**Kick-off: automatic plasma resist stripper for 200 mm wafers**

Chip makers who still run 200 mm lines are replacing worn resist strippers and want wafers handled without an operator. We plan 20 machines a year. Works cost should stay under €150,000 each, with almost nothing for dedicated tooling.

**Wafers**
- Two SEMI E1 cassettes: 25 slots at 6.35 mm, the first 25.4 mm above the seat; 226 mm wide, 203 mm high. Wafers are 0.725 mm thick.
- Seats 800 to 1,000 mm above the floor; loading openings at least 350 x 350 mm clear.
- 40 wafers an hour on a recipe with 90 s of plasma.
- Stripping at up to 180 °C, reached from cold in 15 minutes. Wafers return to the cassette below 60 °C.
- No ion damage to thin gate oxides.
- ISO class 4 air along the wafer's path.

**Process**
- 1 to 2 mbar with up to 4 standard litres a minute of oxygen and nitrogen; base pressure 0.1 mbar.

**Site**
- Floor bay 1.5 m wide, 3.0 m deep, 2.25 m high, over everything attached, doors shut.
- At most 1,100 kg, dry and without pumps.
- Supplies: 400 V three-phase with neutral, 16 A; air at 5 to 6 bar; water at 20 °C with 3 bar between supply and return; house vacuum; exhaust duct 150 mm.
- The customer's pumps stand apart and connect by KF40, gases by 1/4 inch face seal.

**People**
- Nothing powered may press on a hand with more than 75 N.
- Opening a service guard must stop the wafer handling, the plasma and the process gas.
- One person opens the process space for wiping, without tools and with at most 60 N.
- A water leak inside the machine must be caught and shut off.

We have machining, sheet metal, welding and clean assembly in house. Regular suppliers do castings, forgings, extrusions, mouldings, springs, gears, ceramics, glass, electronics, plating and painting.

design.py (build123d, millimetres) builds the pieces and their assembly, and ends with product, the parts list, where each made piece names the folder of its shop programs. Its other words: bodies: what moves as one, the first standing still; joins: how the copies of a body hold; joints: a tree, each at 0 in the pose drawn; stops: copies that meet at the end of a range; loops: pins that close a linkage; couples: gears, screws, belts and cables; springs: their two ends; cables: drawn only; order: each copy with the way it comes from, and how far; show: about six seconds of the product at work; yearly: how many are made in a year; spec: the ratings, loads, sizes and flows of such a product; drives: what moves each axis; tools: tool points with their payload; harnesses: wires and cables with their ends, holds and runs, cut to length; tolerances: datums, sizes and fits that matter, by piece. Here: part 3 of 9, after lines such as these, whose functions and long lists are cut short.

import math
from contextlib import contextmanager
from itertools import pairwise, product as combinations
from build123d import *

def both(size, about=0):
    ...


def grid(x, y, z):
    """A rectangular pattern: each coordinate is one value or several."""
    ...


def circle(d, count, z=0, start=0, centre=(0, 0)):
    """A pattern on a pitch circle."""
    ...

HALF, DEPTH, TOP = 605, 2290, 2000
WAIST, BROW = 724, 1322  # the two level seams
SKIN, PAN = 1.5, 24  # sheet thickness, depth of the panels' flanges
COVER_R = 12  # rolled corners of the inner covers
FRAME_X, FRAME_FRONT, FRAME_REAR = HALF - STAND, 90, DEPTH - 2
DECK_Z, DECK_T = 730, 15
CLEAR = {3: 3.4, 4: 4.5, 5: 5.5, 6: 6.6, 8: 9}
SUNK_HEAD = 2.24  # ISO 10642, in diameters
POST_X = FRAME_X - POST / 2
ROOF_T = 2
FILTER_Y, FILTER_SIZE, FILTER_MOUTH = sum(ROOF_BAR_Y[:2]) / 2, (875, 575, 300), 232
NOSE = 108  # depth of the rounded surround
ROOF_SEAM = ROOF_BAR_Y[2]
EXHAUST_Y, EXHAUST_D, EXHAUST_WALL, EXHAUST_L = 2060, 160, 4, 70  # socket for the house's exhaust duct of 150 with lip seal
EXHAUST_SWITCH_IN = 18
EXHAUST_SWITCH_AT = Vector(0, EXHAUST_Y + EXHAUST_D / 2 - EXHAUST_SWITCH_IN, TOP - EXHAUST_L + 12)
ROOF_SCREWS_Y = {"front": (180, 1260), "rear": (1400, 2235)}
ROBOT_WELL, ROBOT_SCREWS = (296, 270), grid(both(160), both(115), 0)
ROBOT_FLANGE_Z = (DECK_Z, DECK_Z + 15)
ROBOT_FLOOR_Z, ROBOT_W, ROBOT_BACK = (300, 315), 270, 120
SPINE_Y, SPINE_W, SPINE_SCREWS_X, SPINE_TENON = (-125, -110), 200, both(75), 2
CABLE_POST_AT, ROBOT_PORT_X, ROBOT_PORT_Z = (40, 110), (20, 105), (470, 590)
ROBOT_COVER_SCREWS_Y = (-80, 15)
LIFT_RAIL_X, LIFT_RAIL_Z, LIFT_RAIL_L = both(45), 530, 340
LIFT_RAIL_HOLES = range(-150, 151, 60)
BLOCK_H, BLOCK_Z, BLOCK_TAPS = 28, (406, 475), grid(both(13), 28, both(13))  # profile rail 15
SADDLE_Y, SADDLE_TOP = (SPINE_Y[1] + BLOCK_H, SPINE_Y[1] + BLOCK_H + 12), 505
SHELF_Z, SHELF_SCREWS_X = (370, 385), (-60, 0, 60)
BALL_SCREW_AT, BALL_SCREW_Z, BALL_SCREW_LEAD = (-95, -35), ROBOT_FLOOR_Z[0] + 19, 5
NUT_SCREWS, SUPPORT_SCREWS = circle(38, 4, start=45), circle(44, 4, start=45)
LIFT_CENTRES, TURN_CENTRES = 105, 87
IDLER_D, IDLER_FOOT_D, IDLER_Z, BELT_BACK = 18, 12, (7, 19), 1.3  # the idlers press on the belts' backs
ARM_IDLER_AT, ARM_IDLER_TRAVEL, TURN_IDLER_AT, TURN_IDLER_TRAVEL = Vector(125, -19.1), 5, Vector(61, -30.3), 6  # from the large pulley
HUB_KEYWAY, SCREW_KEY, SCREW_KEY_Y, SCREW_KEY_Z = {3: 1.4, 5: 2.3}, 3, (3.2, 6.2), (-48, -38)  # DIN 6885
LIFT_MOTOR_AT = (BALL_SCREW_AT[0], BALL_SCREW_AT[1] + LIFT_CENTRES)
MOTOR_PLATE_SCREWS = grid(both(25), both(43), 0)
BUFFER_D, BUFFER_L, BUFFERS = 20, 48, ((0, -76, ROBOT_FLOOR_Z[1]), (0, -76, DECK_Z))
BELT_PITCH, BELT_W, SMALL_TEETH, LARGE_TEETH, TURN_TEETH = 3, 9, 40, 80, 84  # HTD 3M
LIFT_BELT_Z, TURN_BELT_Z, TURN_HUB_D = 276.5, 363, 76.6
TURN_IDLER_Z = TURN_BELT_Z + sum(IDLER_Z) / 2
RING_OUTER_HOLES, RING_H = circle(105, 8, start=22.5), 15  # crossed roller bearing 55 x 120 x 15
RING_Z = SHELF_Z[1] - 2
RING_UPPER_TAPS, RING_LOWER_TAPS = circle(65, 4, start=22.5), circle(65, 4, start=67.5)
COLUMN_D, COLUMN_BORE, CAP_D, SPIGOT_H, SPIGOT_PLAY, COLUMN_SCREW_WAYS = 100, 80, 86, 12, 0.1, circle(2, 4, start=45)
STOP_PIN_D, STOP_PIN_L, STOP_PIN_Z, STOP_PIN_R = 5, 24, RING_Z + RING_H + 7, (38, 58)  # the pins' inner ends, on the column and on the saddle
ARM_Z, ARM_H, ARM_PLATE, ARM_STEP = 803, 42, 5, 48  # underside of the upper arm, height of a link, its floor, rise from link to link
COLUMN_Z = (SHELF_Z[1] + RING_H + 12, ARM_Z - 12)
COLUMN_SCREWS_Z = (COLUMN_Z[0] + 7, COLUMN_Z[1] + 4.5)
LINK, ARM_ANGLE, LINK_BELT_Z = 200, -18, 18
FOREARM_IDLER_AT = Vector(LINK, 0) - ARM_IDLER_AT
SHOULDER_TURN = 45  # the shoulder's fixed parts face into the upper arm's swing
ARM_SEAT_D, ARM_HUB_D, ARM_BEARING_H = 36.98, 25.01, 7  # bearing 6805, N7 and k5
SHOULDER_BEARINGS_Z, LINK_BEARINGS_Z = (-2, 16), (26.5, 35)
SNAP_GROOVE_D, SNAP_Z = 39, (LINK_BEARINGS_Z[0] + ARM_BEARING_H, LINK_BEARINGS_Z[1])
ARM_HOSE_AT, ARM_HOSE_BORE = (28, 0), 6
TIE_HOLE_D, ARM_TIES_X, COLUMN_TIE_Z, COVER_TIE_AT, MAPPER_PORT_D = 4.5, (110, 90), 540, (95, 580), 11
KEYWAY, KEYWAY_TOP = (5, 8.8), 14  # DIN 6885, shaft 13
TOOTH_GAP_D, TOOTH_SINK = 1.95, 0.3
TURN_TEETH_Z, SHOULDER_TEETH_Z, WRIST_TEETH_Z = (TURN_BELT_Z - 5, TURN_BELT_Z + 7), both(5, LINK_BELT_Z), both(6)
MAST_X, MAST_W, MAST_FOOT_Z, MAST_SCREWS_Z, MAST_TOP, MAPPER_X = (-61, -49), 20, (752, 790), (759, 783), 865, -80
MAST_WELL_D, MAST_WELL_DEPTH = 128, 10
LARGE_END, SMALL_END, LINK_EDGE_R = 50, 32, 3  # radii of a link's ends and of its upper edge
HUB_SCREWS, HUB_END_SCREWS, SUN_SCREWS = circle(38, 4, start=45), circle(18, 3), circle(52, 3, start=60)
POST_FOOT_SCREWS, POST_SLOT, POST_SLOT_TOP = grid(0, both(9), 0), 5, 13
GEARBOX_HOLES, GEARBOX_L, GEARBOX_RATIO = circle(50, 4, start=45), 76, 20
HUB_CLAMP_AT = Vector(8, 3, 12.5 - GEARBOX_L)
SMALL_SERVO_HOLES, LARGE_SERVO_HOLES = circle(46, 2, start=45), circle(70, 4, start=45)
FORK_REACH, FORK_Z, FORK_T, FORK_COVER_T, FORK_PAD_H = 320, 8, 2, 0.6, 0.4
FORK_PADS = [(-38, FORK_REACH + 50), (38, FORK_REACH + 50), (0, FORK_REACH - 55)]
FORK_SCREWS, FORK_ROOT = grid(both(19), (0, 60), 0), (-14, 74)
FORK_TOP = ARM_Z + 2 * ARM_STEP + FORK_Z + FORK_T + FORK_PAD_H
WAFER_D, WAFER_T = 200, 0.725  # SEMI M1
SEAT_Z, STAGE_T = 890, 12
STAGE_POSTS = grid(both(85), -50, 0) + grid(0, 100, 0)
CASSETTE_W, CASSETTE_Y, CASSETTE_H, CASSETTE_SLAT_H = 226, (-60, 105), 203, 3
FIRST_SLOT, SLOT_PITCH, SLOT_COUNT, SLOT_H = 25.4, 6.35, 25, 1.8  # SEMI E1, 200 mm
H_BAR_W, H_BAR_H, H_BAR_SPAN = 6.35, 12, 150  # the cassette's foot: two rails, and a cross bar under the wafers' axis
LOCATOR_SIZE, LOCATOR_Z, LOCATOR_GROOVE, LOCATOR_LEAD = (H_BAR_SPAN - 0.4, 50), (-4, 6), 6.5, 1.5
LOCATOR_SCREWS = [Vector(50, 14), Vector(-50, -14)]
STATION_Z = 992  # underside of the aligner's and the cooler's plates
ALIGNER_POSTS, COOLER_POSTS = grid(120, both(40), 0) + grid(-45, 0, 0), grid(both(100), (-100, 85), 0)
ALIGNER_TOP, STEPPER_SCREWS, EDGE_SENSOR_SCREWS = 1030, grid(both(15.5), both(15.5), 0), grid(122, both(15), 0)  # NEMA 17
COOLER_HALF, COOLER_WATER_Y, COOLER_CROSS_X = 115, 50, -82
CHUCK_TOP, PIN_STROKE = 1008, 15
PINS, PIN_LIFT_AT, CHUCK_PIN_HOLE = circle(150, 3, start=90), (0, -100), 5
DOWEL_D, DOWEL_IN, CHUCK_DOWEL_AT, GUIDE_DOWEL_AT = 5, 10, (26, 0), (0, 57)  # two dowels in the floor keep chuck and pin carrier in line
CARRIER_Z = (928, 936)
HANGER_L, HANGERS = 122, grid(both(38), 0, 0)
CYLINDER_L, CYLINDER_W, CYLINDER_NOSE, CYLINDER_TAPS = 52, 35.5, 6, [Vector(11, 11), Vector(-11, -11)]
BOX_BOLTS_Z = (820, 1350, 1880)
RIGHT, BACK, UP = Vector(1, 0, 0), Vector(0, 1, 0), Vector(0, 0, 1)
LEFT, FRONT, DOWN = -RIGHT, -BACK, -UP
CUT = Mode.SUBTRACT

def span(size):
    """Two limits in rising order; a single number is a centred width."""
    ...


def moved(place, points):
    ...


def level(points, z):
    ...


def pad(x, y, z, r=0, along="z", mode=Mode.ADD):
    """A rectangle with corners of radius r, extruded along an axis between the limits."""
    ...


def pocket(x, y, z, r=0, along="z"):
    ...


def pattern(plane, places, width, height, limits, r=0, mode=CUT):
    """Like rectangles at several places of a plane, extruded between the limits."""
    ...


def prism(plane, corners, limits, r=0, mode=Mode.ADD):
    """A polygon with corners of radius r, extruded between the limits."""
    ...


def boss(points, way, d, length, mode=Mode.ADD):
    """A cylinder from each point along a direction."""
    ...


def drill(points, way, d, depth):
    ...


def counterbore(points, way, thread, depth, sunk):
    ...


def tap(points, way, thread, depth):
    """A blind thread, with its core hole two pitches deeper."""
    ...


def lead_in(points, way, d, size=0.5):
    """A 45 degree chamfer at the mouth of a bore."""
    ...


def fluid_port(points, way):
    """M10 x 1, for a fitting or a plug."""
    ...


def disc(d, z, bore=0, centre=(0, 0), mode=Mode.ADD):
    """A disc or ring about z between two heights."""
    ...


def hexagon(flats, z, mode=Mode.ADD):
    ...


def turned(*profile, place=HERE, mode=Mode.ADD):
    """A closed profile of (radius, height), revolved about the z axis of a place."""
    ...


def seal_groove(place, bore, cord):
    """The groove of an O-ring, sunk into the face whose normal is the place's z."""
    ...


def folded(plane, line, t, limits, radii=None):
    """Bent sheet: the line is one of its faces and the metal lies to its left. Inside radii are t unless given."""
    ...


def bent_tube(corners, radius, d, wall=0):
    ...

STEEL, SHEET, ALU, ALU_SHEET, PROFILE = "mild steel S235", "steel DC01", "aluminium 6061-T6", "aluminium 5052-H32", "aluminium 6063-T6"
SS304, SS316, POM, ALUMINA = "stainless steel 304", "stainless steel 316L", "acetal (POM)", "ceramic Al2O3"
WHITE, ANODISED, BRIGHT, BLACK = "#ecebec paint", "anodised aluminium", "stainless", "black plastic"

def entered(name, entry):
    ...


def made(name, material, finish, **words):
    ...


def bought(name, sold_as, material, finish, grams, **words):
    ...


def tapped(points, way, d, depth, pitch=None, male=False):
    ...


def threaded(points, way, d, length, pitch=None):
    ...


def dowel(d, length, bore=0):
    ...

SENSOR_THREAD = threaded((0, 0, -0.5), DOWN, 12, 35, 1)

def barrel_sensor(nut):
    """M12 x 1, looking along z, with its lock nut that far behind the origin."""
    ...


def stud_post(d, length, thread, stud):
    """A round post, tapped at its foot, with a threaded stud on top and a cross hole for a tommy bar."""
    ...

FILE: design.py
def roof(limits, screws_y, vent_y, vent_d):
    with BuildPart() as sheet:
        pad(2 * FRAME_X + 4, limits, (TOP - ROOF_T, TOP), 2)
        drill(grid(both(POST_X), screws_y, TOP), DOWN, CLEAR[5], ROOF_T)
        drill((0, vent_y, TOP), DOWN, vent_d, ROOF_T)
    return sheet.part


@made("Front roof", SHEET, WHITE)
def make_front_roof():
    return roof((NOSE + 2, ROOF_SEAM - 1), ROOF_SCREWS_Y["front"], FILTER_Y, FILTER_MOUTH)  # open over the filter unit's own guard


@made("Rear roof", SHEET, WHITE)
def make_rear_roof():
    return roof((ROOF_SEAM + 1, DEPTH), ROOF_SCREWS_Y["rear"], EXHAUST_Y, EXHAUST_D + 0.2)


@made("Exhaust collar", STEEL, WHITE)
def make_exhaust_collar():
    """The house draws heat, ozone and leaking gas out of the process bay and, through the deck, off the gas panel."""
    with BuildPart() as collar:
        disc(EXHAUST_D, (TOP - EXHAUST_L, TOP), EXHAUST_D - 2 * EXHAUST_WALL)
        drill((0, EXHAUST_D / 2, EXHAUST_SWITCH_AT.Z), FRONT, 12, 2 * EXHAUST_WALL)
    return collar.part


@bought("Exhaust switch", "thermal air flow switch M12 x 1, with lock nut, relay contact, 24 V 1 W", "brass C360", "nickel", 25, threads=SENSOR_THREAD)
def make_exhaust_switch():
    """Without draught, gas and RF stay off."""
    return barrel_sensor(EXHAUST_SWITCH_IN)


@made("Rear sheet", SHEET, WHITE)
def make_rear_sheet():
    with BuildPart() as sheet:
        pad(2 * FRAME_X + 4, (FRAME_REAR, DEPTH), (WAIST + 1, TOP - ROOF_T - 0.5), 2, "y")
        drill(grid(both(POST_X), DEPTH, BOX_BOLTS_Z), FRONT, CLEAR[8], 2)
    return sheet.part


# ---------------------------------------------------------------- Robot: lift


@made("Robot flange", ALU, ANODISED)
def make_robot_flange():
    top = ROBOT_FLANGE_Z[1]
    with BuildPart() as flange:
        pad(344, 300, ROBOT_FLANGE_Z, 20)
        disc(COLUMN_D + 3, ROBOT_FLANGE_Z, mode=CUT)
        disc(MAST_WELL_D, (top - MAST_WELL_DEPTH, top), mode=CUT)  # room for the mapper's mast while the lower buffer gives
        counterbore(level(ROBOT_SCREWS, top) + grid(SPINE_SCREWS_X, sum(SPINE_Y) / 2, top), DOWN, 6, 15, 7)
        pocket(SPINE_W + 16, (SPINE_Y[0] - 0.2, SPINE_Y[1]), (DECK_Z, DECK_Z + SPINE_TENON), 6.5)  # locates the spine
        drill(BUFFERS[1], UP, 6, top - DECK_Z)
    return flange.part


@made("Robot spine", ALU, ANODISED)
def make_robot_spine():
    low, high = ROBOT_FLOOR_Z[1] - SPINE_TENON, DECK_Z + SPINE_TENON
    with BuildPart() as spine:
        pad(SPINE_W, SPINE_Y, (low, high))
        pad((LIFT_RAIL_X[0] + 7.5, LIFT_RAIL_X[1] - 8), (SPINE_Y[1], SPINE_Y[1] + 2), both(LIFT_RAIL_L / 2, LIFT_RAIL_Z), 4, "y")  # datum edge of the first rail
        drill(grid(LIFT_RAIL_X, SPINE_Y[1], [LIFT_RAIL_Z + z for z in LIFT_RAIL_HOLES]), FRONT, 4, 15)
        tap(grid(SPINE_SCREWS_X, sum(SPINE_Y) / 2, high), DOWN, 6, 16)
        tap(grid(SPINE_SCREWS_X, sum(SPINE_Y) / 2, low), UP, 6, 16)
    return spine.part


@made("Robot floor", ALU, ANODISED)
def make_robot_floor():
    low, high = ROBOT_FLOOR_Z
    with BuildPart() as floor:
        pad(ROBOT_W, (SPINE_Y[0], ROBOT_BACK), ROBOT_FLOOR_Z)
        for corners, radius in zip(floor.edges().filter_by(Axis.Z).group_by(Axis.Y), (6, COVER_R)):
            fillet(corners, radius)
        disc(36, ROBOT_FLOOR_Z, centre=BALL_SCREW_AT, mode=CUT)  # pilot of support FK12
        drill(moved(Pos(*BALL_SCREW_AT, low), SUPPORT_SCREWS), UP, 4, high - low)
        pocket(both(32, LIFT_MOTOR_AT[0]), both(34, LIFT_MOTOR_AT[1]), ROBOT_FLOOR_Z, 4.5)
        pocket(both(14, LIFT_MOTOR_AT[0]), both(42, LIFT_MOTOR_AT[1]), ROBOT_FLOOR_Z, 4.5)  # way of the motor's sockets
        drill(moved(Pos(*LIFT_MOTOR_AT, low), MOTOR_PLATE_SCREWS), UP, 5, high - low)
        pocket((-30, 110), (-40, 101), ROBOT_FLOOR_Z, 20)  # the cables' loop hangs through here
        counterbore(grid(SPINE_SCREWS_X, sum(SPINE_Y) / 2, low), UP, 6, high - low, 7)
        pocket(ROBOT_W, SPINE_Y, (high - SPINE_TENON, high))  # locates the spine
        drill([BUFFERS[0], (*CABLE_POST_AT, high)], DOWN, 6, high - low)
        lead_in((*BALL_SCREW_AT, low), UP, 36)
        for side in (-1, 1):
            tap(grid(side * ROBOT_W / 2, ROBOT_COVER_SCREWS_Y, (low + high) / 2), LEFT * side, 4, 9)
    return floor.part


@made("Robot cover", ALU_SHEET, ANODISED)
def make_robot_cover():
    half = ROBOT_W / 2
    with BuildPart() as cover:
        folded(Plane.XY, [(-half, SPINE_Y[0]), (-half, ROBOT_BACK + 1), (half, ROBOT_BACK + 1), (half, SPINE_Y[0])], SKIN, (260, DECK_Z - 20), [COVER_R] * 2)
        drill(grid(-half - SKIN, ROBOT_COVER_SCREWS_Y, sum(ROBOT_FLOOR_Z) / 2), RIGHT, CLEAR[4], ROBOT_W + 2 * SKIN)
        pocket(ROBOT_PORT_X, (ROBOT_BACK, ROBOT_BACK + 3), ROBOT_PORT_Z, 12, "y")  # way out of hose and cables
        drill(grid(half, both(7, COVER_TIE_AT[0]), COVER_TIE_AT[1]), RIGHT, TIE_HOLE_D, SKIN)
    return cover.part


PROFILE_RAIL = "profile rail 15 with two carriages, standard, 340 long, 11.4 kN"


@bought("Lift rail", PROFILE_RAIL, "bearing steel", "ground steel", 490)
def make_lift_rail():
    with BuildPart() as rail:
        pad(15, (0, 15), LIFT_RAIL_L)
        pattern(Plane.XY, grid(both(7.5), 7.5, 0), 4, 5, LIFT_RAIL_L)
        drill(grid(0, 15, LIFT_RAIL_HOLES), FRONT, 4.5, 15)
        drill(grid(0, 15, LIFT_RAIL_HOLES), FRONT, 7.5, 5.3)
    return rail.part


@bought("Lift rail carriage", PROFILE_RAIL, "bearing steel", "ground steel", 180, threads=tapped(BLOCK_TAPS, FRONT, 4, 5))
def make_lift_rail_carriage():
    with BuildPart() as carriage:
        pad(34, (4.3, BLOCK_H), 39.4)
        pad(33, (4.3, BLOCK_H - 1), 61.4)  # end caps with wipers
        pocket(15.08, (0, 15.04), 62)
        pattern(Plane.XY, grid(both(7.55), 7.5, 0), 4, 4.9, 61.4, mode=Mode.ADD)
        drill(BLOCK_TAPS, FRONT, 4, 5)
    return carriage.part


@made("Lift saddle", ALU, ANODISED)
def make_lift_saddle():
    with BuildPart() as saddle:
        pad(140, SADDLE_Y, (SHELF_Z[0], SADDLE_TOP))
        counterbore([Vector(p.X + q.X, SADDLE_Y[1], p.Z + q.Z) for p in grid(LIFT_RAIL_X, 0, BLOCK_Z) for q in BLOCK_TAPS], FRONT, 4, 12, 4.4)
        counterbore(grid(SHELF_SCREWS_X, SADDLE_Y[0], sum(SHELF_Z) / 2), BACK, 6, 12, 6)
        drill((0, SADDLE_Y[1], STOP_PIN_Z), FRONT, STOP_PIN_D, 12)
    return saddle.part


def idler_slot(at, width, travel, z):
    """An idler is pushed along it to tension its belt."""
    pattern(Plane.XY, [at], width, width + travel, z, width / 2 - 0.05)


@made("Lift shelf", ALU, ANODISED)
def make_lift_shelf():
    low, high = SHELF_Z
    with BuildPart() as shelf:
        prism(Plane.XY, [(-124, SADDLE_Y[1]), (118, SADDLE_Y[1]), (118, 30), (50, 66), (-61, 66), (-61, -4), (-124, -4)], SHELF_Z, 8)
        disc(82, SHELF_Z, mode=CUT)
        disc(120.04, (high - 2, high), mode=CUT)  # register of the bearing
        disc(28, SHELF_Z, centre=BALL_SCREW_AT, mode=CUT)
        disc(35, SHELF_Z, centre=(TURN_CENTRES, 0), mode=CUT)
        drill(level(RING_OUTER_HOLES, low) + moved(Pos(*BALL_SCREW_AT, low), NUT_SCREWS), UP, 5, high - low)
        tap(moved(Pos(TURN_CENTRES, 0, high), GEARBOX_HOLES), DOWN, 3, 9)
        lead_in((TURN_CENTRES, 0, high), DOWN, 35)
        lead_in((*BALL_SCREW_AT, low), UP, 28)
        disc(92, (high - 3, high), mode=CUT)  # clears the inner ring
        tap(grid(SHELF_SCREWS_X, SADDLE_Y[1], (low + high) / 2), BACK, 6, 16)
        idler_slot(TURN_IDLER_AT, CLEAR[5], TURN_IDLER_TRAVEL, SHELF_Z)
        idler_slot(TURN_IDLER_AT, IDLER_FOOT_D + 1, TURN_IDLER_TRAVEL, (low, TURN_IDLER_Z))
    return shelf.part


BALL_SCREW = "ball screw 16 x 5 x 300 with four-hole flanged nut, drive end with keyway, the other free, clean-room grease"


@bought("Lift ball screw", BALL_SCREW, "bearing steel", "bright steel", 481, threads=threaded((0, 0, 0), UP, 16, 300, BALL_SCREW_LEAD) + threaded((0, 0, -36), UP, 12, 14, 1))
def make_lift_ball_screw():
    with BuildPart() as screw:
        turned((0, -51), (5, -51), (5, -36), (6, -36), (6, 0), (8, 0), (8, 300), (0, 300))
        pocket(SCREW_KEY, SCREW_KEY_Y, SCREW_KEY_Z, 1.45, "y")
    return screw.part


@bought("Lift screw key", "parallel key DIN 6885 A, 3 x 3 x 10", "steel C45", "steel", 0.7)
def make_lift_screw_key():
    with BuildPart() as key:
        pad(SCREW_KEY, SCREW_KEY_Y, SCREW_KEY_Z, 1.45, "y")
    return key.part


@bought("Lift ball nut", BALL_SCREW, "bearing steel", "grey steel", 220, threads=tapped((0, 0, -10), UP, 16, 50, BALL_SCREW_LEAD))
def make_lift_ball_nut():
    with BuildPart() as nut:
        turned((8, -10), (24, -10), (24, 0), (14, 0), (14, 40), (8, 40))
        pattern(Plane.XY, grid(0, both(25), 0), 48, 10, (-10, 0))
        drill(NUT_SCREWS, DOWN, CLEAR[5], 10)
    return nut.part


SUPPORT = "flanged support unit for a ball screw, paired angular contact bearings, bore 12, pilot 36"


@bought("Screw support housing", SUPPORT, "steel C45", "blackened steel", 130)
def make_screw_support_housing():
    with BuildPart() as housing:
        pad(44, 44, (-29, -19), 8)
        disc(36, (-19, -2))
        disc(19.1, (-29, -2), mode=CUT)
        disc(24.1, (-24.05, -6.95), mode=CUT)
        drill(level(SUPPORT_SCREWS, -29), UP, CLEAR[4], 10)
    return housing.part


@bought("Screw support inner", SUPPORT, "bearing steel", "ground steel", 25)
def make_screw_support_inner():
    with BuildPart() as rings:
        disc(19, (-31, 0), 12)
        disc(24, (-24, -7), 12)
    return rings.part


@bought("Screw lock nut", "precision lock nut M12 x 1", "steel C45", "blackened steel", 10, threads=tapped((0, 0, -36), UP, 12, 5, 1))
def make_screw_lock_nut():
    with BuildPart() as nut:
        hexagon(19, (-36, -31))
        disc(12, (-36, -31), mode=CUT)
    return nut.part


@bought("Lift buffer", f"buffer {BUFFER_D} x {BUFFER_L}, 90 Shore A, stud M6", "rubber PU", "black rubber", 23, threads=threaded((0, 0, 0), DOWN, 6, 10))
def make_lift_buffer():
    with BuildPart() as buffer:
        turned((0, -10), (3, -10), (3, 0), (BUFFER_D / 2, 0), (BUFFER_D / 2, BUFFER_L), (0, BUFFER_L))
    return buffer.part


def servo_housing(square, length, holes, hole, spigot, flange, shaft):
    with BuildPart() as housing:
        pad(square, square, (0.3 * square - length, 0), 0.06 * square)
        pattern(Plane.XY, grid(both(square / 2), both(square / 2), 0), 0.42 * square, 0.42 * square, (-length, -flange), hole)  # room for the screws
        pad(square - 4, square - 4, (-length, 0.3 * square - length), 0.3 * square)  # encoder
        disc(spigot, (0, 2.5))
        drill(holes, DOWN, hole, flange)
        pattern(Plane.ZX, grid((-0.55 * length, 0.42 * square - length), 0, 0), 0.2 * square, 0.3 * square, (0, 0.65 * square), mode=Mode.ADD)  # sockets
        disc(shaft + 0.1, (-0.7 * length, 3), mode=CUT)
    return housing.part


def servo_shaft(d, out, inside):
    with BuildPart() as shaft:
        disc(d, (-inside, out))
        chamfer(shaft.edges().group_by(Axis.Z)[-1], 0.4)
    return shaft.part


LARGE_SERVO = "AC servo motor 60 flange, 0.4 kW, 3000 rpm, keyed shaft, brake 1.3 N m, absolute encoder"
SMALL_SERVO = "AC servo motor 40 flange, 0.1 kW, 3000 rpm, absolute encoder"
GEARBOX = "planetary gearbox, two stages 20:1, flange 42, 3 arcmin, slit clamp hub 8, 19 N m"


@bought("Lift motor housing", LARGE_SERVO, "aluminium and steel", "black paint", 1357)
def make_lift_motor_housing():
    return servo_housing(60, 136, LARGE_SERVO_HOLES, 5.5, 50, 7.5, 14)


@bought("Lift motor shaft", LARGE_SERVO, "steel C45", "steel", 203)
def make_lift_motor_shaft():
    with BuildPart() as shaft:
        add(servo_shaft(14, 30, 94))
        pad(5, (0, 9), (8, 28))  # key
    return shaft.part


@bought("Servo motor housing", SMALL_SERVO, "aluminium and steel", "black paint", 435)
def make_servo_motor_housing():
    return servo_housing(40, 82, SMALL_SERVO_HOLES, 4.5, 30, 5, 8)


@bought("Servo motor shaft", SMALL_SERVO, "steel C45", "steel", 46)
def make_servo_motor_shaft():
    return servo_shaft(8, 25, 56)


@bought("Gearbox housing", GEARBOX, "steel and aluminium", "grey paint", 520, threads=tapped(level(SMALL_SERVO_HOLES, -GEARBOX_L), UP, 4, 8))
def make_gearbox_housing():
    with BuildPart() as housing:
        pad(42, 42, (-5, 0), 2)
        pad(40, 40, (-GEARBOX_L, 16 - GEARBOX_L), 2)
        disc(41, (-GEARBOX_L, 0))
        disc(35, (0, 4))
        drill(GEARBOX_HOLES, DOWN, CLEAR[3], 5)
        drill(level(SMALL_SERVO_HOLES, -GEARBOX_L), UP, 4, 8)
        disc(30, (-GEARBOX_L, 17.05 - GEARBOX_L), mode=CUT)
        disc(28.1, (-30.05, -19.95), mode=CUT)
        drill(HUB_CLAMP_AT, BACK, 6, 20)
        disc(13.1, (-GEARBOX_L, 4), mode=CUT)
    return housing.part


@bought("Gearbox output shaft", GEARBOX, "alloy steel 42CrMo4", "steel", 90, threads=tapped((0, 0, 26), DOWN, 4, 9))
def make_gearbox_output_shaft():
    with BuildPart() as shaft:
        disc(13, (-30, 26))
        chamfer(shaft.edges().group_by(Axis.Z)[-1], 0.5)
        disc(28, (-30, -20))  # planet carrier
        disc(7.1, (-30, -21), mode=CUT)
        pad(5, (0, 8.2), (8, 24))  # key
        drill((0, 0, 26), DOWN, 4, 9)
    return shaft.part


@bought("Gearbox input hub", GEARBOX, "steel C45", "steel", 55, threads=tapped(HUB_CLAMP_AT + FRONT * 3.5, FRONT, 3, 6))
def make_gearbox_input_hub():
    with BuildPart() as hub:
        disc(24, (8 - GEARBOX_L, 17 - GEARBOX_L))
        disc(13, (17 - GEARBOX_L, -30.05))
        disc(7, (-30.05, -21.05))  # sun
        disc(8, (-GEARBOX_L, 26 - GEARBOX_L), mode=CUT)
        pocket((0, 12), 1, (8 - GEARBOX_L, 24 - GEARBOX_L))
        drill(HUB_CLAMP_AT, BACK, 5.8, 10)
        drill(HUB_CLAMP_AT, FRONT, CLEAR[3], 3)
        drill(HUB_CLAMP_AT, FRONT, 3, 14)
    return hub.part


@made("Lift motor plate", ALU, ANODISED)
def make_lift_motor_plate():
    with BuildPart() as plate:
        pad(72, 100, (-8, 0), 6)
        disc(50, (-8, 0), mode=CUT)
        lead_in((0, 0, 0), DOWN, 50)
        drill(LARGE_SERVO_HOLES, DOWN, 5, 8)
        pattern(Plane.XY, MOTOR_PLATE_SCREWS, CLEAR[5], CLEAR[5] + 3, (-8, 0), 2.7)  # slots to tension the belt
    return plate.part


def tip_radius(teeth):
    return teeth * BELT_PITCH / (2 * math.pi) - 0.38


def tooth_gaps(teeth):
    return circle(2 * (tip_radius(teeth) - TOOTH_SINK), teeth, start=180 / teeth)


def toothed_rim(teeth, z):
    """HTD 3M teeth between two heights."""
    low, high = span(z)
    with BuildSketch(Plane.XY.offset(low), mode=Mode.PRIVATE) as rim:
        Circle(tip_radius(teeth))
        with Locations(*tooth_gaps(teeth)):
            Circle(TOOTH_GAP_D / 2, mode=CUT)
    extrude(rim.sketch, amount=high - low)


def flanged_pulley(bore):
    """40 teeth about z = 0."""
    toothed_rim(SMALL_TEETH, BELT_W + 1)
    for z in ((-6, -5), (5, 6)):
        disc(42, z)
    disc(bore, 12, mode=CUT)


def shaft_pulley(bore, key=0):
    with BuildPart() as pulley:
        flanged_pulley(bore)
        drill((0, 0, 0), RIGHT, 4, 21)
        if key:
            pocket(key, (0, bore / 2 + HUB_KEYWAY[key]), 12)
    return pulley.part


def pulley_entry(name, bore, words):
    return bought(name, f"timing pulley HTD 3M, 40 teeth, 9 mm belt, bore {bore}, {words}", "aluminium 6061", "aluminium", 34, threads=tapped((bore / 2, 0, 0), RIGHT, 4, 17 - bore / 2))


@pulley_entry("Lift motor pulley", 14, "keyway and set screw")
def make_lift_motor_pulley():
    return shaft_pulley(14, 5)


@pulley_entry("Lift screw pulley", 10, "keyway and set screw")
def make_lift_screw_pulley():
    return shaft_pulley(10, SCREW_KEY)


@pulley_entry("Small pulley", 10, "set screw")
def make_small_pulley():
    return shaft_pulley(10)


@pulley_entry("Turn drive pulley", 13, "keyway and set screw")
def make_turn_drive_pulley():
    return shaft_pulley(13, 5)


@bought("Elbow pulley", "timing pulley HTD 3M, 40 teeth, 9 mm belt, bore 11, three side holes", "aluminium 6061", "aluminium", 34)
def make_elbow_pulley():
    top = LINK_BEARINGS_Z[0] - LINK_BELT_Z
    with BuildPart() as pulley:
        disc(28.5, (6, top))
        flanged_pulley(11)
        disc(11, (6, top), mode=CUT)
        drill(level(HUB_END_SCREWS, -6), UP, CLEAR[3], top + 6)
        disc(26, (-6, -2), mode=CUT)
    return pulley.part


def belt_outline(first, second, centres, z, mode=Mode.ADD, idlers=()):
    """The hull of two circles of these radii, the second at x = centres. Idlers of (centre, radius) press it in from -y."""
    wheels, spans = [(Vector(), first), *[(at, -radius) for at, radius in idlers], (Vector(centres, 0), second)], []
    for (a, leaving), (b, meeting) in pairwise(wheels + wheels[:1]):
        out = (b - a).normalized().rotate(Axis.Z, -math.degrees(math.acos((leaving - meeting) / (b - a).length)))
        spans.append((a + out * leaving, b + out * meeting))
    low, high = span(z)
    with BuildSketch(Plane.XY.offset(low), mode=Mode.PRIVATE) as hull:
        with BuildLine():
            for (start, end), (onward, _) in pairwise(spans + spans[:1]):
                Line(start, end)
                TangentArc(end, onward, tangent=end - start)
        make_face()
    extrude(hull.sketch, amount=high - low, dir=UP, mode=mode)


def timing_belt(first, second, centres, *idlers):
    with BuildPart() as belt:  # the back without its teeth
        for out, mode in ((BELT_BACK, Mode.ADD), (0, CUT)):
            belt_outline(tip_radius(first) + out, tip_radius(second) + out, centres, BELT_W, mode, [(at, IDLER_D / 2 + BELT_BACK - out) for at in idlers])
    return belt.part


@bought("Belt idler", "smooth idler 18 x 12 on two ball bearings, with pedestal tapped M5", "aluminium and steel", "aluminium", 16, threads=tapped((0, 0, 0), UP, 5, 10))
def make_belt_idler():
    with BuildPart() as idler:  # roller and pedestal as one
        disc(IDLER_FOOT_D, (0, IDLER_Z[0]))
        disc(IDLER_D, IDLER_Z)
        drill((0, 0, 0), UP, 5, 10)
    return idler.part


@bought("Lift belt", "timing belt HTD 3M, 3 mm pitch, 9 wide, endless, 330 long", "rubber CR", "black rubber", 8)
def make_lift_belt():
    return timing_belt(SMALL_TEETH, SMALL_TEETH, LIFT_CENTRES)


@bought("Turn belt", "timing belt HTD 3M, 3 mm pitch, 9 wide, endless, 366 long", "rubber CR", "black rubber", 9)
def make_turn_belt():
    return timing_belt(TURN_TEETH, SMALL_TEETH, TURN_CENTRES, TURN_IDLER_AT)


@bought("Arm belt", "timing belt HTD 3M, 3 mm pitch, 9 wide, endless, 585 long", "rubber PU", "black rubber", 14)
def make_arm_belt():
    return timing_belt(LARGE_TEETH, SMALL_TEETH, LINK, ARM_IDLER_AT)


# ---------------------------------------------------------------- Robot: turn and reach

ROLLER_RING = "bolted crossed roller bearing 55 x 120 x 15, static 29.5 kN"


@bought("Turn bearing outer ring", ROLLER_RING, "bearing steel", "ground steel", 631)
def make_turn_bearing_outer_ring():
    with BuildPart() as ring:
        turned((42.55, 0), (60, 0), (60, RING_H), (42.55, RING_H), (42.55, 10.5), (45.55, 7.5), (42.55, 4.5))
        drill(RING_OUTER_HOLES, UP, 5.5, RING_H)
        drill(level(RING_OUTER_HOLES, RING_H), DOWN, 9.5, 5.4)
    return ring.part


@bought("Turn bearing inner ring", ROLLER_RING, "bearing steel", "ground steel", 369, threads=tapped(RING_UPPER_TAPS + RING_LOWER_TAPS, UP, 5, RING_H))
def make_turn_bearing_inner_ring():
    with BuildPart() as ring:
        turned((27.5, 0), (42.5, 0), (42.5, 4.5), (45.5, 7.5), (42.5, 10.5), (42.5, RING_H), (27.5, RING_H))
        drill(RING_UPPER_TAPS + RING_LOWER_TAPS, UP, 5, RING_H)
    return ring.part


@made("Turn pulley", ALU, ANODISED)
def make_turn_pulley():
    low = TURN_TEETH_Z[0]
    with BuildPart() as pulley:
        toothed_rim(TURN_TEETH, TURN_TEETH_Z)
        disc(TURN_HUB_D, (TURN_TEETH_Z[1], RING_Z))
        disc(54.95, (RING_Z, RING_Z + 3))
        chamfer(pulley.edges().group_by(Axis.Z)[-1], 0.5)
        disc(40, (low, RING_Z + 3), mode=CUT)
        drill(level(RING_LOWER_TAPS, low), UP, CLEAR[5], RING_Z - low)
    return pulley.part


@made("Column foot", ALU, ANODISED)
def make_column_foot():
    low, high, top = RING_Z + RING_H, COLUMN_Z[0], COLUMN_Z[0] + SPIGOT_H - 0.5
    with BuildPart() as foot:
        turned((0, low - 3), (27.48, low - 3), (27.48, low), (39, low), (39, low + 1), (COLUMN_D / 2, low + 1), (COLUMN_D / 2, high), (0, high))
        disc(CAP_D - SPIGOT_PLAY, (high, top))
        disc(40, (low - 3, top), mode=CUT)
        chamfer(foot.edges().group_by(Axis.Z)[0] + foot.edges().group_by(Axis.Z)[-1], 0.8)
        counterbore(level(RING_UPPER_TAPS, top), DOWN, 5, top - low, top - low - 8)
        drill((0, COLUMN_D / 2, STOP_PIN_Z), FRONT, STOP_PIN_D, 15)
        for way in COLUMN_SCREW_WAYS:
            tap(way * CAP_D / 2 + UP * COLUMN_SCREWS_Z[0], -way, 4, 10.5)
    return foot.part


@entered("Stop pin", {"bought": f"ISO2338 {STOP_PIN_D}x{STOP_PIN_L}"})
def make_stop_pin():
    return dowel(STOP_PIN_D, STOP_PIN_L)


@made("Robot column", ALU, ANODISED)
def make_robot_column():
    low, high = COLUMN_Z[0], ARM_Z - 1
    with BuildPart() as column:
        disc(COLUMN_D, (low, high), COLUMN_BORE)
        for z, way, depth in ((low, UP, SPIGOT_H), (high, DOWN, high - COLUMN_Z[1])):
            drill((0, 0, z), way, CAP_D, depth)
            lead_in((0, 0, z), way, CAP_D)
        for way, z in combinations(COLUMN_SCREW_WAYS, COLUMN_SCREWS_Z):
            drill(mouth := way * COLUMN_D / 2 + UP * z, -way, CLEAR[4], 8)
            lead_in(mouth, -way, CLEAR[4], (4 * SUNK_HEAD - CLEAR[4]) / 2)
        pocket(MAST_X, 2 * MAST_W, MAST_FOOT_Z)  # seat of the mast
        drill(grid(MAST_X[1], 0, MAST_SCREWS_Z), RIGHT, 4, 11)
        drill((MAST_X[1], 0, sum(MAST_FOOT_Z) / 2), RIGHT, MAPPER_PORT_D, 11)
        drill(grid(-COLUMN_D / 2, both(7), COLUMN_TIE_Z), RIGHT, TIE_HOLE_D, 15)
    return column.part


@made("Mapper mast", ALU, ANODISED)
def make_mapper_mast():
    (back, seat), (low, knee), tip = MAST_X, MAST_FOOT_Z, MAPPER_X - 12
    with BuildPart() as mast:
        pad(MAST_X, MAST_W, (low + 0.2, knee - 0.2))
        pad((back, back + 7), MAST_W, (knee - 0.2, MAST_TOP))
        pad((tip, back), MAST_W, (MAST_TOP - 8, MAST_TOP))
        fillet([mast.edges().filter_by(Axis.Y).sort_by_distance(p)[0] for p in ((back + 7, 0, knee), (back, 0, MAST_TOP - 8))], 4.5)
        counterbore(grid(back, 0, MAST_SCREWS_Z), RIGHT, 4, seat - back, 3)
        drill((back, 0, (low + knee) / 2), RIGHT, MAPPER_PORT_D, seat - back)
        drill((MAPPER_X, 0, MAST_TOP), DOWN, 12, 8)
    return mast.part


@bought("Mapping sensor", "laser wafer mapping sensor M12 x 1, side-looking, range 300, PNP 24 V 1 W", SS304, BRIGHT, 40, threads=threaded((0, 0, 0), DOWN, 12, 20, 1))
def make_mapping_sensor():
    beam = FORK_TOP - MAST_TOP
    with BuildPart() as sensor:
        turned((0, -26), (3, -26), (3, -20), (6, -20), (6, beam + 8), (0, beam + 8))
        hexagon(17, (0, 4))
        drill((-4, 0, beam), LEFT, 8, 2)  # lens
    return sensor.part


@made("Column cap", ALU, ANODISED)
def make_column_cap():
    low, seat, top = COLUMN_Z[1], ARM_Z + SHOULDER_BEARINGS_Z[0], ARM_Z - 1
    with BuildPart() as cap:
        disc(CAP_D - SPIGOT_PLAY, (low, top), 35)
        chamfer(cap.edges().group_by(Axis.Z)[0].sort_by(SortBy.RADIUS)[-1], 0.5)
        disc(64.04, (seat, top), mode=CUT)  # register of the pulley
        for way in moved(Rot(0, 0, -ARM_ANGLE - SHOULDER_TURN), COLUMN_SCREW_WAYS):
            tap(way * CAP_D / 2 + UP * COLUMN_SCREWS_Z[1], -way, 4, 10.5)
        drill(level(GEARBOX_HOLES, low), UP, 3, seat - low)
        counterbore(level(SUN_SCREWS, low), UP, 4, seat - low, 5)
        drill((*ARM_HOSE_AT, low), UP, ARM_HOSE_BORE, seat - low)
    return cap.part


@made("Shoulder pulley", ALU, ANODISED)
def make_shoulder_pulley():
    """Fast on the column; it houses the shoulder's bearings. Heights are from the upper arm's underside."""
    low, lip = SHOULDER_BEARINGS_Z[0], SHOULDER_BEARINGS_Z[1] + ARM_BEARING_H
    with BuildPart() as pulley:
        disc(64, (low, LINK_BELT_Z - 5))
        toothed_rim(LARGE_TEETH, SHOULDER_TEETH_Z)
        disc(44, (lip, lip + 1.5), 34)
        disc(ARM_SEAT_D, (low, lip), mode=CUT)
        lead_in((0, 0, low), UP, ARM_SEAT_D)
        tap(level(SUN_SCREWS, low), UP, 4, 10)
        drill((*ARM_HOSE_AT, low), UP, ARM_HOSE_BORE, lip - low)
    return pulley.part


@made("Bearing spacer", ALU, ANODISED)
def make_bearing_spacer():
    with BuildPart() as sleeve:
        disc(36.9, (SHOULDER_BEARINGS_Z[0] + ARM_BEARING_H, SHOULDER_BEARINGS_Z[1]), 33.5)
    return sleeve.part


@made("Shoulder hub", SS304, BRIGHT)
def make_shoulder_hub():
    low, r = SHOULDER_BEARINGS_Z[0], ARM_HUB_D / 2
    with BuildPart() as hub:
        turned((7, low), (r - 0.3, low), (r, low + 1), (r, 23), (14.25, 23), (14.25, 25), (24, 25), (24, 36), (4, 36), (4, 19), (2.25, 19),
               (2.25, KEYWAY_TOP), (6.5, KEYWAY_TOP), (6.5, low + 0.5))
        pocket(KEYWAY[0], (0, KEYWAY[1]), (low, KEYWAY_TOP))
        drill(level(moved(Rot(0, 0, -SHOULDER_TURN), HUB_SCREWS), 36), DOWN, 4, 11)
    return hub.part

@entered("Arm bearing outer ring", {"bought": "BEARING 6805"})
def make_arm_bearing_outer_ring():
    with BuildPart() as ring:
        disc(37, (0, 7), 28.9)
    return ring.part


@entered("Arm bearing inner ring", {"bought": "BEARING 6805"})
def make_arm_bearing_inner_ring():
    with BuildPart() as ring:
        disc(28.8, (0, 7), 25)
    return ring.part


@bought("Bearing snap ring", "snap ring for bores 37 x 1.5, without lugs", "spring steel", "blackened steel", 3, flexible=True)
def make_bearing_snap_ring():
    with BuildPart() as ring:
        disc(SNAP_GROOVE_D, SNAP_Z, 34.4)
        pocket(8, (0, SNAP_GROOVE_D), SNAP_Z)
    return ring.part


def link_screws(first, second):
    """Screws of a link's floor, on the middle of its wall."""
    lean = (second - first) / LINK
    rows = {-1: (0, 100, LINK), 1: (0, 100, LINK)} if first > second else {-1: (145, LINK), 1: (30, 115, LINK)}  # the forearm's lie clear of the upper arm
    return [Vector(x, side * (first + lean * x - 3.8)) for side, row in rows.items() for x in row]


def link_shell(first, second):
    """A link open underneath, with one bore for two bearings at its far end."""
    belt_outline(first, second, LINK, (ARM_PLATE, ARM_H))
    fillet(edges().group_by(Axis.Z)[-1], LINK_EDGE_R)
    belt_outline(first - 8, second - 8, LINK, (ARM_PLATE, 26), CUT)
    reach = LINK - 70
    belt_outline(first - 8, first - 9 + (second - first) * reach / LINK, reach, (26, 36), CUT)
    disc(ARM_SEAT_D, (26, ARM_H), centre=(LINK, 0), mode=CUT)
    disc(SNAP_GROOVE_D, SNAP_Z, centre=(LINK, 0), mode=CUT)
    lead_in((LINK, 0, ARM_H), DOWN, ARM_SEAT_D)
    lead_in((LINK, 0, 26), UP, ARM_SEAT_D)
    tap(level(link_screws(first, second), ARM_PLATE), UP, 3, 9)


def link_floor(first, second):
    belt_outline(first, second, LINK, (0, ARM_PLATE))
    drill(link_screws(first, second), UP, CLEAR[3], ARM_PLATE)
    drill(link_screws(first, second), UP, 6, 3)


@made("Upper arm", ALU, ANODISED)
def make_upper_arm():
    with BuildPart() as arm:
        link_shell(LARGE_END, SMALL_END)
        drill(level(HUB_SCREWS, ARM_H), DOWN, CLEAR[4], 6)
        drill((0, 0, ARM_H), DOWN, 8, 6)
    return arm.part


@made("Upper arm floor", ALU, ANODISED)
def make_upper_arm_floor():
    with BuildPart() as floor:
        link_floor(LARGE_END, SMALL_END)
        disc(66, (0, ARM_PLATE), mode=CUT)
        drill(moved(Pos(LINK, 0), POST_FOOT_SCREWS), UP, CLEAR[3], ARM_PLATE)
        drill(grid(ARM_TIES_X[0], both(5), 0), UP, TIE_HOLE_D, ARM_PLATE)
        idler_slot(ARM_IDLER_AT, CLEAR[5], ARM_IDLER_TRAVEL, (0, ARM_PLATE))
    return floor.part


@made("Forearm", ALU, ANODISED)
def make_forearm():
    with BuildPart() as arm:
        link_shell(SMALL_END, LARGE_END)
    return arm.part


@made("Forearm floor", ALU, ANODISED)
def make_forearm_floor():
    with BuildPart() as floor:
        link_floor(SMALL_END, LARGE_END)
        disc(12, (0, ARM_PLATE), mode=CUT)
        drill(HUB_SCREWS, UP, CLEAR[4], ARM_PLATE)
        drill(grid(ARM_TIES_X[1], both(5), 0), UP, TIE_HOLE_D, ARM_PLATE)
        idler_slot(FOREARM_IDLER_AT, CLEAR[5], ARM_IDLER_TRAVEL, (0, ARM_PLATE))
    return floor.part


@made("Joint hub", SS304, BRIGHT)
def make_joint_hub():
    low, r = LINK_BEARINGS_Z[0], ARM_HUB_D / 2
    with BuildPart() as hub:
        turned((5.5, low), (r - 0.3, low), (r, low + 1), (r, ARM_H), (14.25, ARM_H), (14.25, ARM_H + 1), (24, ARM_H + 1), (24, ARM_STEP), (5.5, ARM_STEP))
        drill(level(HUB_SCREWS, ARM_STEP), DOWN, 4, 5)
        tap(level(HUB_END_SCREWS, low), UP, 3, 7)
    return hub.part


@made("Elbow post", SS304, BRIGHT)
def make_elbow_post():
    """Hollow, with a slot in its foot, for the suction hose."""
    top, bore = ARM_STEP + LINK_BELT_Z + 6, ARM_HOSE_BORE / 2
    with BuildPart() as post:
        turned((bore, ARM_PLATE), (13, ARM_PLATE), (13, 11), (5, 11), (5, top - 0.5), (4.5, top), (bore + 0.8, top), (bore, top - 0.8))
        pocket((-16, 0), POST_SLOT, (ARM_PLATE, POST_SLOT_TOP))
        drill(level(POST_FOOT_SCREWS, ARM_PLATE), UP, 3, 6)
    return post.part


@made("Wrist pulley", ALU, ANODISED)
def make_wrist_pulley():
    top = LINK_BEARINGS_Z[0] - LINK_BELT_Z
    with BuildPart() as pulley:
        toothed_rim(LARGE_TEETH, WRIST_TEETH_Z)
        disc(28.5, (6, top))
        turned((0, -6), (13, -6), (13, -2), (5.5, -2), (5.5, top), (0, top), mode=CUT)
        drill(level(HUB_END_SCREWS, -2), UP, CLEAR[3], top + 2)
    return pulley.part


@made("Wrist block", ALU, ANODISED)
def make_wrist_block():
    with BuildPart() as block:
        pad(56, (-28, 75), (0, FORK_Z), 10)
        counterbore(level(HUB_SCREWS, FORK_Z), DOWN, 4, FORK_Z, 4.4)
        drill(FORK_SCREWS, UP, 4, FORK_Z)
        drill((0, 0, 0), UP, 5, FORK_Z)  # port of the suction hose
        seal_groove(Pos(0, 0, FORK_Z), 8, 2)
    return block.part


BARB_L = 9


@bought("Hose barb", "barbed fitting M5 for hose 3 x 2, with sealing ring", "brass C360", "nickel", 2, threads=threaded((0, 0, 0), UP, 5, 4))
def make_hose_barb():
    with BuildPart() as barb:
        hexagon(7, (-3, 0))
        turned((0, -BARB_L), (1, -BARB_L), (1.4, -6), (1.1, -6), (1.1, 0), (2.5, 0), (2.5, 4), (0, 4))
        drill((0, 0, 4), DOWN, 1.4, BARB_L + 4)
    return barb.part


def fork_outline(z):
    tip, root = FORK_REACH + 65, FORK_REACH - 35
    half = [(26, FORK_ROOT[0]), (26, FORK_REACH - 130), (50, FORK_REACH - 70), (50, tip), (26, tip), (26, root)]
    prism(Plane.XY, half + [(-x, y) for x, y in half[::-1]], z, 8)
    drill(FORK_SCREWS, UP, CLEAR[4], FORK_T)


@made("Fork", ALUMINA, "white ceramic")
def make_fork():
    channel = (FORK_COVER_T, FORK_COVER_T + 0.6)
    (left, far), (right, _), (_, near) = FORK_PADS
    with BuildPart() as fork:
        fork_outline((FORK_COVER_T, FORK_T))
        boss(level(FORK_PADS, FORK_T), UP, 12, FORK_PAD_H)
        pocket(4, (-2, near + 2), channel, 1.9)
        pocket((left - 2, right + 2), both(2, near), channel, 1.9)
        pattern(Plane.XY, grid((left, right), (near + far) / 2, 0), 4, far - near + 4, channel, 1.9)
        drill(level(FORK_PADS, 0), UP, 2, 3)
        drill(level(FORK_PADS, FORK_T), UP, 8, FORK_PAD_H)
    return fork.part


@made("Fork cover", ALUMINA, "white ceramic")
def make_fork_cover():
    with BuildPart() as cover:
        fork_outline((0, FORK_COVER_T))
        drill((0, 0, 0), UP, 2.5, FORK_COVER_T)
    return cover.part


@made("Fork clamp plate", SS304, BRIGHT)
def make_fork_clamp_plate():
    with BuildPart() as plate:
        pad(52, FORK_ROOT, (FORK_T, FORK_T + 3), 5)
        drill(level(FORK_SCREWS, FORK_T), UP, CLEAR[4], 3)
    return plate.part


@bought("Wafer", "silicon wafer 200 mm", "silicon", "dark grey chrome", 53, prop=True)
def make_wafer():
    with BuildPart() as wafer:
        disc(WAFER_D, (0, WAFER_T))
        prism(Plane.XY, [(0, WAFER_D / 2 - 1), (2, WAFER_D / 2 + 1), (-2, WAFER_D / 2 + 1)], (0, WAFER_T), mode=CUT)
    return wafer.part


# ---------------------------------------------------------------- Stations


def post_entry(name, length, thread, stud):
    return made(name, ALU, ANODISED, threads=threaded((0, 0, length), UP, thread, stud))


STAGE_POST_L = SEAT_Z - STAGE_T - DECK_Z


@post_entry("Stage post", STAGE_POST_L, 6, 9)
def make_stage_post():
    return stud_post(20, STAGE_POST_L, 6, 9)


@post_entry("Station post", STATION_Z - DECK_Z, 6, 9)
def make_station_post():
    return stud_post(20, STATION_Z - DECK_Z, 6, 9)


@post_entry("Hanger post", HANGER_L, 6, 9)
def make_hanger_post():
    return stud_post(12, HANGER_L, 6, 9)


@made("Cassette stage", ALU, ANODISED, threads=tapped(level(STAGE_POSTS, -STAGE_T), UP, 6, STAGE_T))
def make_cassette_stage():
    with BuildPart() as stage:
        pad(CASSETTE_W + 26, (CASSETTE_Y[0] - 13, CASSETTE_Y[1] + 13), (-STAGE_T, 0), 12)
        drill(STAGE_POSTS, DOWN, 6, STAGE_T)
        pocket(*[size + 0.1 for size in LOCATOR_SIZE], (LOCATOR_Z[0], 0), 4.5)
        drill(LOCATOR_SCREWS, DOWN, 4, STAGE_T)
        drill((0, 0, 0), DOWN, 12, STAGE_T)
    return stage.part


@made("Cassette locator", POM, BLACK)
def make_cassette_locator():
    """Nest for the H-bar end of a SEMI E1 cassette: the groove takes the cross bar, and the ends lie between the rails."""
    low, top = LOCATOR_Z
    with BuildPart() as locator:
        pad(*LOCATOR_SIZE, LOCATOR_Z, 5)
        pocket(LOCATOR_SIZE[0], LOCATOR_GROOVE, (-0.5, top))
        chamfer(locator.edges().group_by(Axis.Z)[-1], LOCATOR_LEAD)
        counterbore(level(LOCATOR_SCREWS, top), DOWN, 4, top - low, 4.4)
        disc(12.5, LOCATOR_Z, mode=CUT)  # the sensor looks through at the cross bar
    return locator.part


@bought("Cassette sensor", "diffuse optical sensor M12 x 1, range 20, PNP 24 V", "brass C360", "nickel", 25, threads=SENSOR_THREAD)
def make_cassette_sensor():
    return barrel_sensor(STAGE_T + LOCATOR_Z[0])


@bought("Cassette", "metal wafer cassette 200 mm, 25 slots, with H-bar and handle", "aluminium", "black anodised", 1900, prop=True)
def make_cassette():
    front, rear = CASSETTE_Y
    with BuildPart() as cassette:
        for side in (-1, 1):
            prism(Plane.XY, [(side * x, y) for x, y in ((90, front + 8), (107, front + 8), (107, -22), (92, -22))], (6, CASSETTE_H - 6))
            prism(Plane.XY, [(side * x, y) for x, y in ((74, 52), (96, 52), (84, 76), (60, 70))], (6, CASSETTE_H - 6))
        with BuildSketch(*[Plane.XY.offset(FIRST_SLOT - SLOT_H / 2 + k * SLOT_PITCH) for k in range(SLOT_COUNT)]):
            Circle(WAFER_D / 2 + 1)
            Rectangle(WAFER_D + 2, 70, align=(Align.CENTER, Align.MAX))
        extrude(amount=SLOT_H, mode=CUT)
        with BuildSketch(*[Plane.XY.offset(FIRST_SLOT + SLOT_H + k * SLOT_PITCH) for k in range(-1, SLOT_COUNT + 1, 2)]):  # slats of the open sides
            Polygon((102, -30), (106, -30), (106, 30), (93, 55), (89, 55), (102, 29), align=None)
            mirror(about=Plane.YZ)
        extrude(amount=CASSETTE_SLAT_H, dir=UP)
        for z in ((0, 6), (CASSETTE_H - 6, CASSETTE_H)):
            pad(CASSETTE_W, CASSETTE_Y, z, 5)
        pocket(110, (front + 25, 45), (CASSETTE_H - 6, CASSETTE_H), 12)
        pocket(H_BAR_SPAN, CASSETTE_Y, (0, 6))
        pad(CASSETTE_W, H_BAR_W, (0, H_BAR_H))
        bent_tube([(-55, 65, CASSETTE_H - 3), (-42, 65, CASSETTE_H + 16), (42, 65, CASSETTE_H + 16), (55, 65, CASSETTE_H - 3)], 8, 5)
    return cassette.part


@made("Aligner plate", ALU, ANODISED, threads=tapped(ALIGNER_POSTS, UP, 6, 10))
def make_aligner_plate():
    with BuildPart() as plate:
        pad((-60, 138), 110, (0, 10), 10)
        disc(22, (0, 10), mode=CUT)
        counterbore(level(STEPPER_SCREWS, 10), DOWN, 3, 10, 4)
        drill(ALIGNER_POSTS, UP, 6, 10)
        drill(EDGE_SENSOR_SCREWS, UP, CLEAR[4], 10)
    return plate.part


STEPPER = "stepper motor NEMA 17, hollow shaft with vacuum swivel, encoder, 0.4 N m, 24 V"


@bought("Aligner motor housing", STEPPER, "aluminium and steel", "black paint", 380, threads=tapped(STEPPER_SCREWS, DOWN, 3, 5))
def make_aligner_motor_housing():
    with BuildPart() as housing:
        pad(42, 42, (-48, 0), 4)
        turned((0, -78), (7, -78), (7, -64), (18, -64), (18, -48), (11, -48), (11, 2), (0, 2))
        disc(8.1, (-66, 2), mode=CUT)
        disc(4, (-78, -66), mode=CUT)
        drill(STEPPER_SCREWS, DOWN, 3, 5)
    return housing.part


@bought("Aligner motor shaft", STEPPER, SS304, "steel", 27)
def make_aligner_motor_shaft():
    with BuildPart() as shaft:
        disc(8, (-65.9, 26), 4)
    return shaft.part


@made("Aligner chuck", "PEEK ESD", BLACK)
def make_aligner_chuck():
    top = ALIGNER_TOP - STATION_Z
    with BuildPart() as chuck:
        turned((4, 12), (12, 12), (12, top - 9), (20, top - 5), (20, top), (17, top), (17, top - 0.5), (1.5, top - 0.5), (1.5, 26), (4, 26))
        drill((0, 0, 18), RIGHT, 4, 12)
    return chuck.part


@bought("Edge sensor", "wafer edge sensor head, light band on a CCD line 14 long, 0.01 mm, 24 V 2 W", "aluminium", "black anodised", 220, threads=tapped(level(EDGE_SENSOR_SCREWS, 10), UP, 4, 8))
def make_edge_sensor():
    with BuildPart() as head:
        pad((78, 134), 60, (10, 64), 3, "y")
        pocket((78, 108), 60, (28, 50))
        pocket(both(7, WAFER_D / 2), 2, (27, 51))  # windows of the light band, across the wafer's edge
        drill(level(EDGE_SENSOR_SCREWS, 10), UP, 4, 8)
    return head.part


COOLER_HANGERS = moved(Pos(PIN_LIFT_AT), HANGERS)
COOLER_WATER_Z = (STATION_Z + CHUCK_TOP) / 2
COOLER_PORTS, COOLER_PLUG = grid(COOLER_HALF, both(COOLER_WATER_Y), COOLER_WATER_Z), Vector(COOLER_CROSS_X, -COOLER_HALF, COOLER_WATER_Z)


@made("Cooling plate", ALU, ANODISED, threads=tapped(level(COOLER_POSTS + COOLER_HANGERS, STATION_Z), UP, 6, 11))
def make_cooling_plate():
    with BuildPart() as plate:
        pad(2 * COOLER_HALF, 2 * COOLER_HALF, (STATION_Z, CHUCK_TOP), 12)
        drill(level(PINS, CHUCK_TOP), DOWN, 4, 16)
        tap(level(COOLER_POSTS + COOLER_HANGERS, STATION_Z), UP, 6, 11)
        drill(COOLER_PORTS, LEFT, 7, COOLER_HALF - COOLER_CROSS_X + 6)
        drill(COOLER_PLUG, BACK, 6.5, COOLER_HALF + COOLER_WATER_Y)
        fluid_port(COOLER_PORTS, LEFT)
        fluid_port(COOLER_PLUG, BACK)
    return plate.part


@bought("Water fitting", "push-in fitting M10 x 1, hose 8, with sealing ring", "brass C360", "nickel", 14, threads=threaded((0, 0, 0), DOWN, 10, 7, 1))
def make_water_fitting():
    with BuildPart() as fitting:
        hexagon(14, (0, 8))
        turned((0, -7), (5, -7), (5, 0), (6.8, 0), (6.8, 20), (0, 20))
        turned((0, -7), (3, -7), (3, 5), (4, 5), (4, 20), (0, 20), mode=CUT)
    return fitting.part


@bought("Water plug", "screw plug M10 x 1, with sealing ring", SS304, BRIGHT, 8, threads=threaded((0, 0, 0), DOWN, 10, 7, 1))
def make_water_plug():
    with BuildPart() as plug:
        turned((0, -7), (5, -7), (5, 0), (7, 0), (7, 3), (0, 3))
        hexagon(5, (-2, 3), CUT)
    return plug.part


@made("Pin carrier", ALU, ANODISED)
def make_pin_carrier():
    with BuildPart() as carrier:
        disc(166, CARRIER_Z, 134)
        pad(30, (PIN_LIFT_AT[1] - 11, -72), CARRIER_Z, 5)
        pad(18, (GUIDE_DOWEL_AT[1] - 11, 74), CARRIER_Z, 5)
        drill((*GUIDE_DOWEL_AT, CARRIER_Z[1]), DOWN, DOWEL_D + 0.3, 8)
        drill((*PIN_LIFT_AT, CARRIER_Z[1]), DOWN, 6.2, 8)
        drill(level(PINS, CARRIER_Z[1]), DOWN, 3, 6)
    return carrier.part


@made("Lift pin", ALUMINA, "white ceramic")
def make_lift_pin():
    with BuildPart() as pin:
        disc(2.96, (CARRIER_Z[1] - 6, CHUCK_TOP - 1))
        fillet(pin.edges().group_by(Axis.Z)[-1], 1)
    return pin.part


@made("Cylinder plate", ALU, ANODISED)
def make_cylinder_plate():
    with BuildPart() as plate:
        pad(96, 40, (-6, 0), 6)
        drill(HANGERS, DOWN, CLEAR[6], 6)
        drill(CYLINDER_TAPS, DOWN, CLEAR[5], 6)
    return plate.part


PIN_CYLINDER = "compact air cylinder 20 x 15, non-rotating, inside thread M6, reed switches, 157 N at 5 bar"
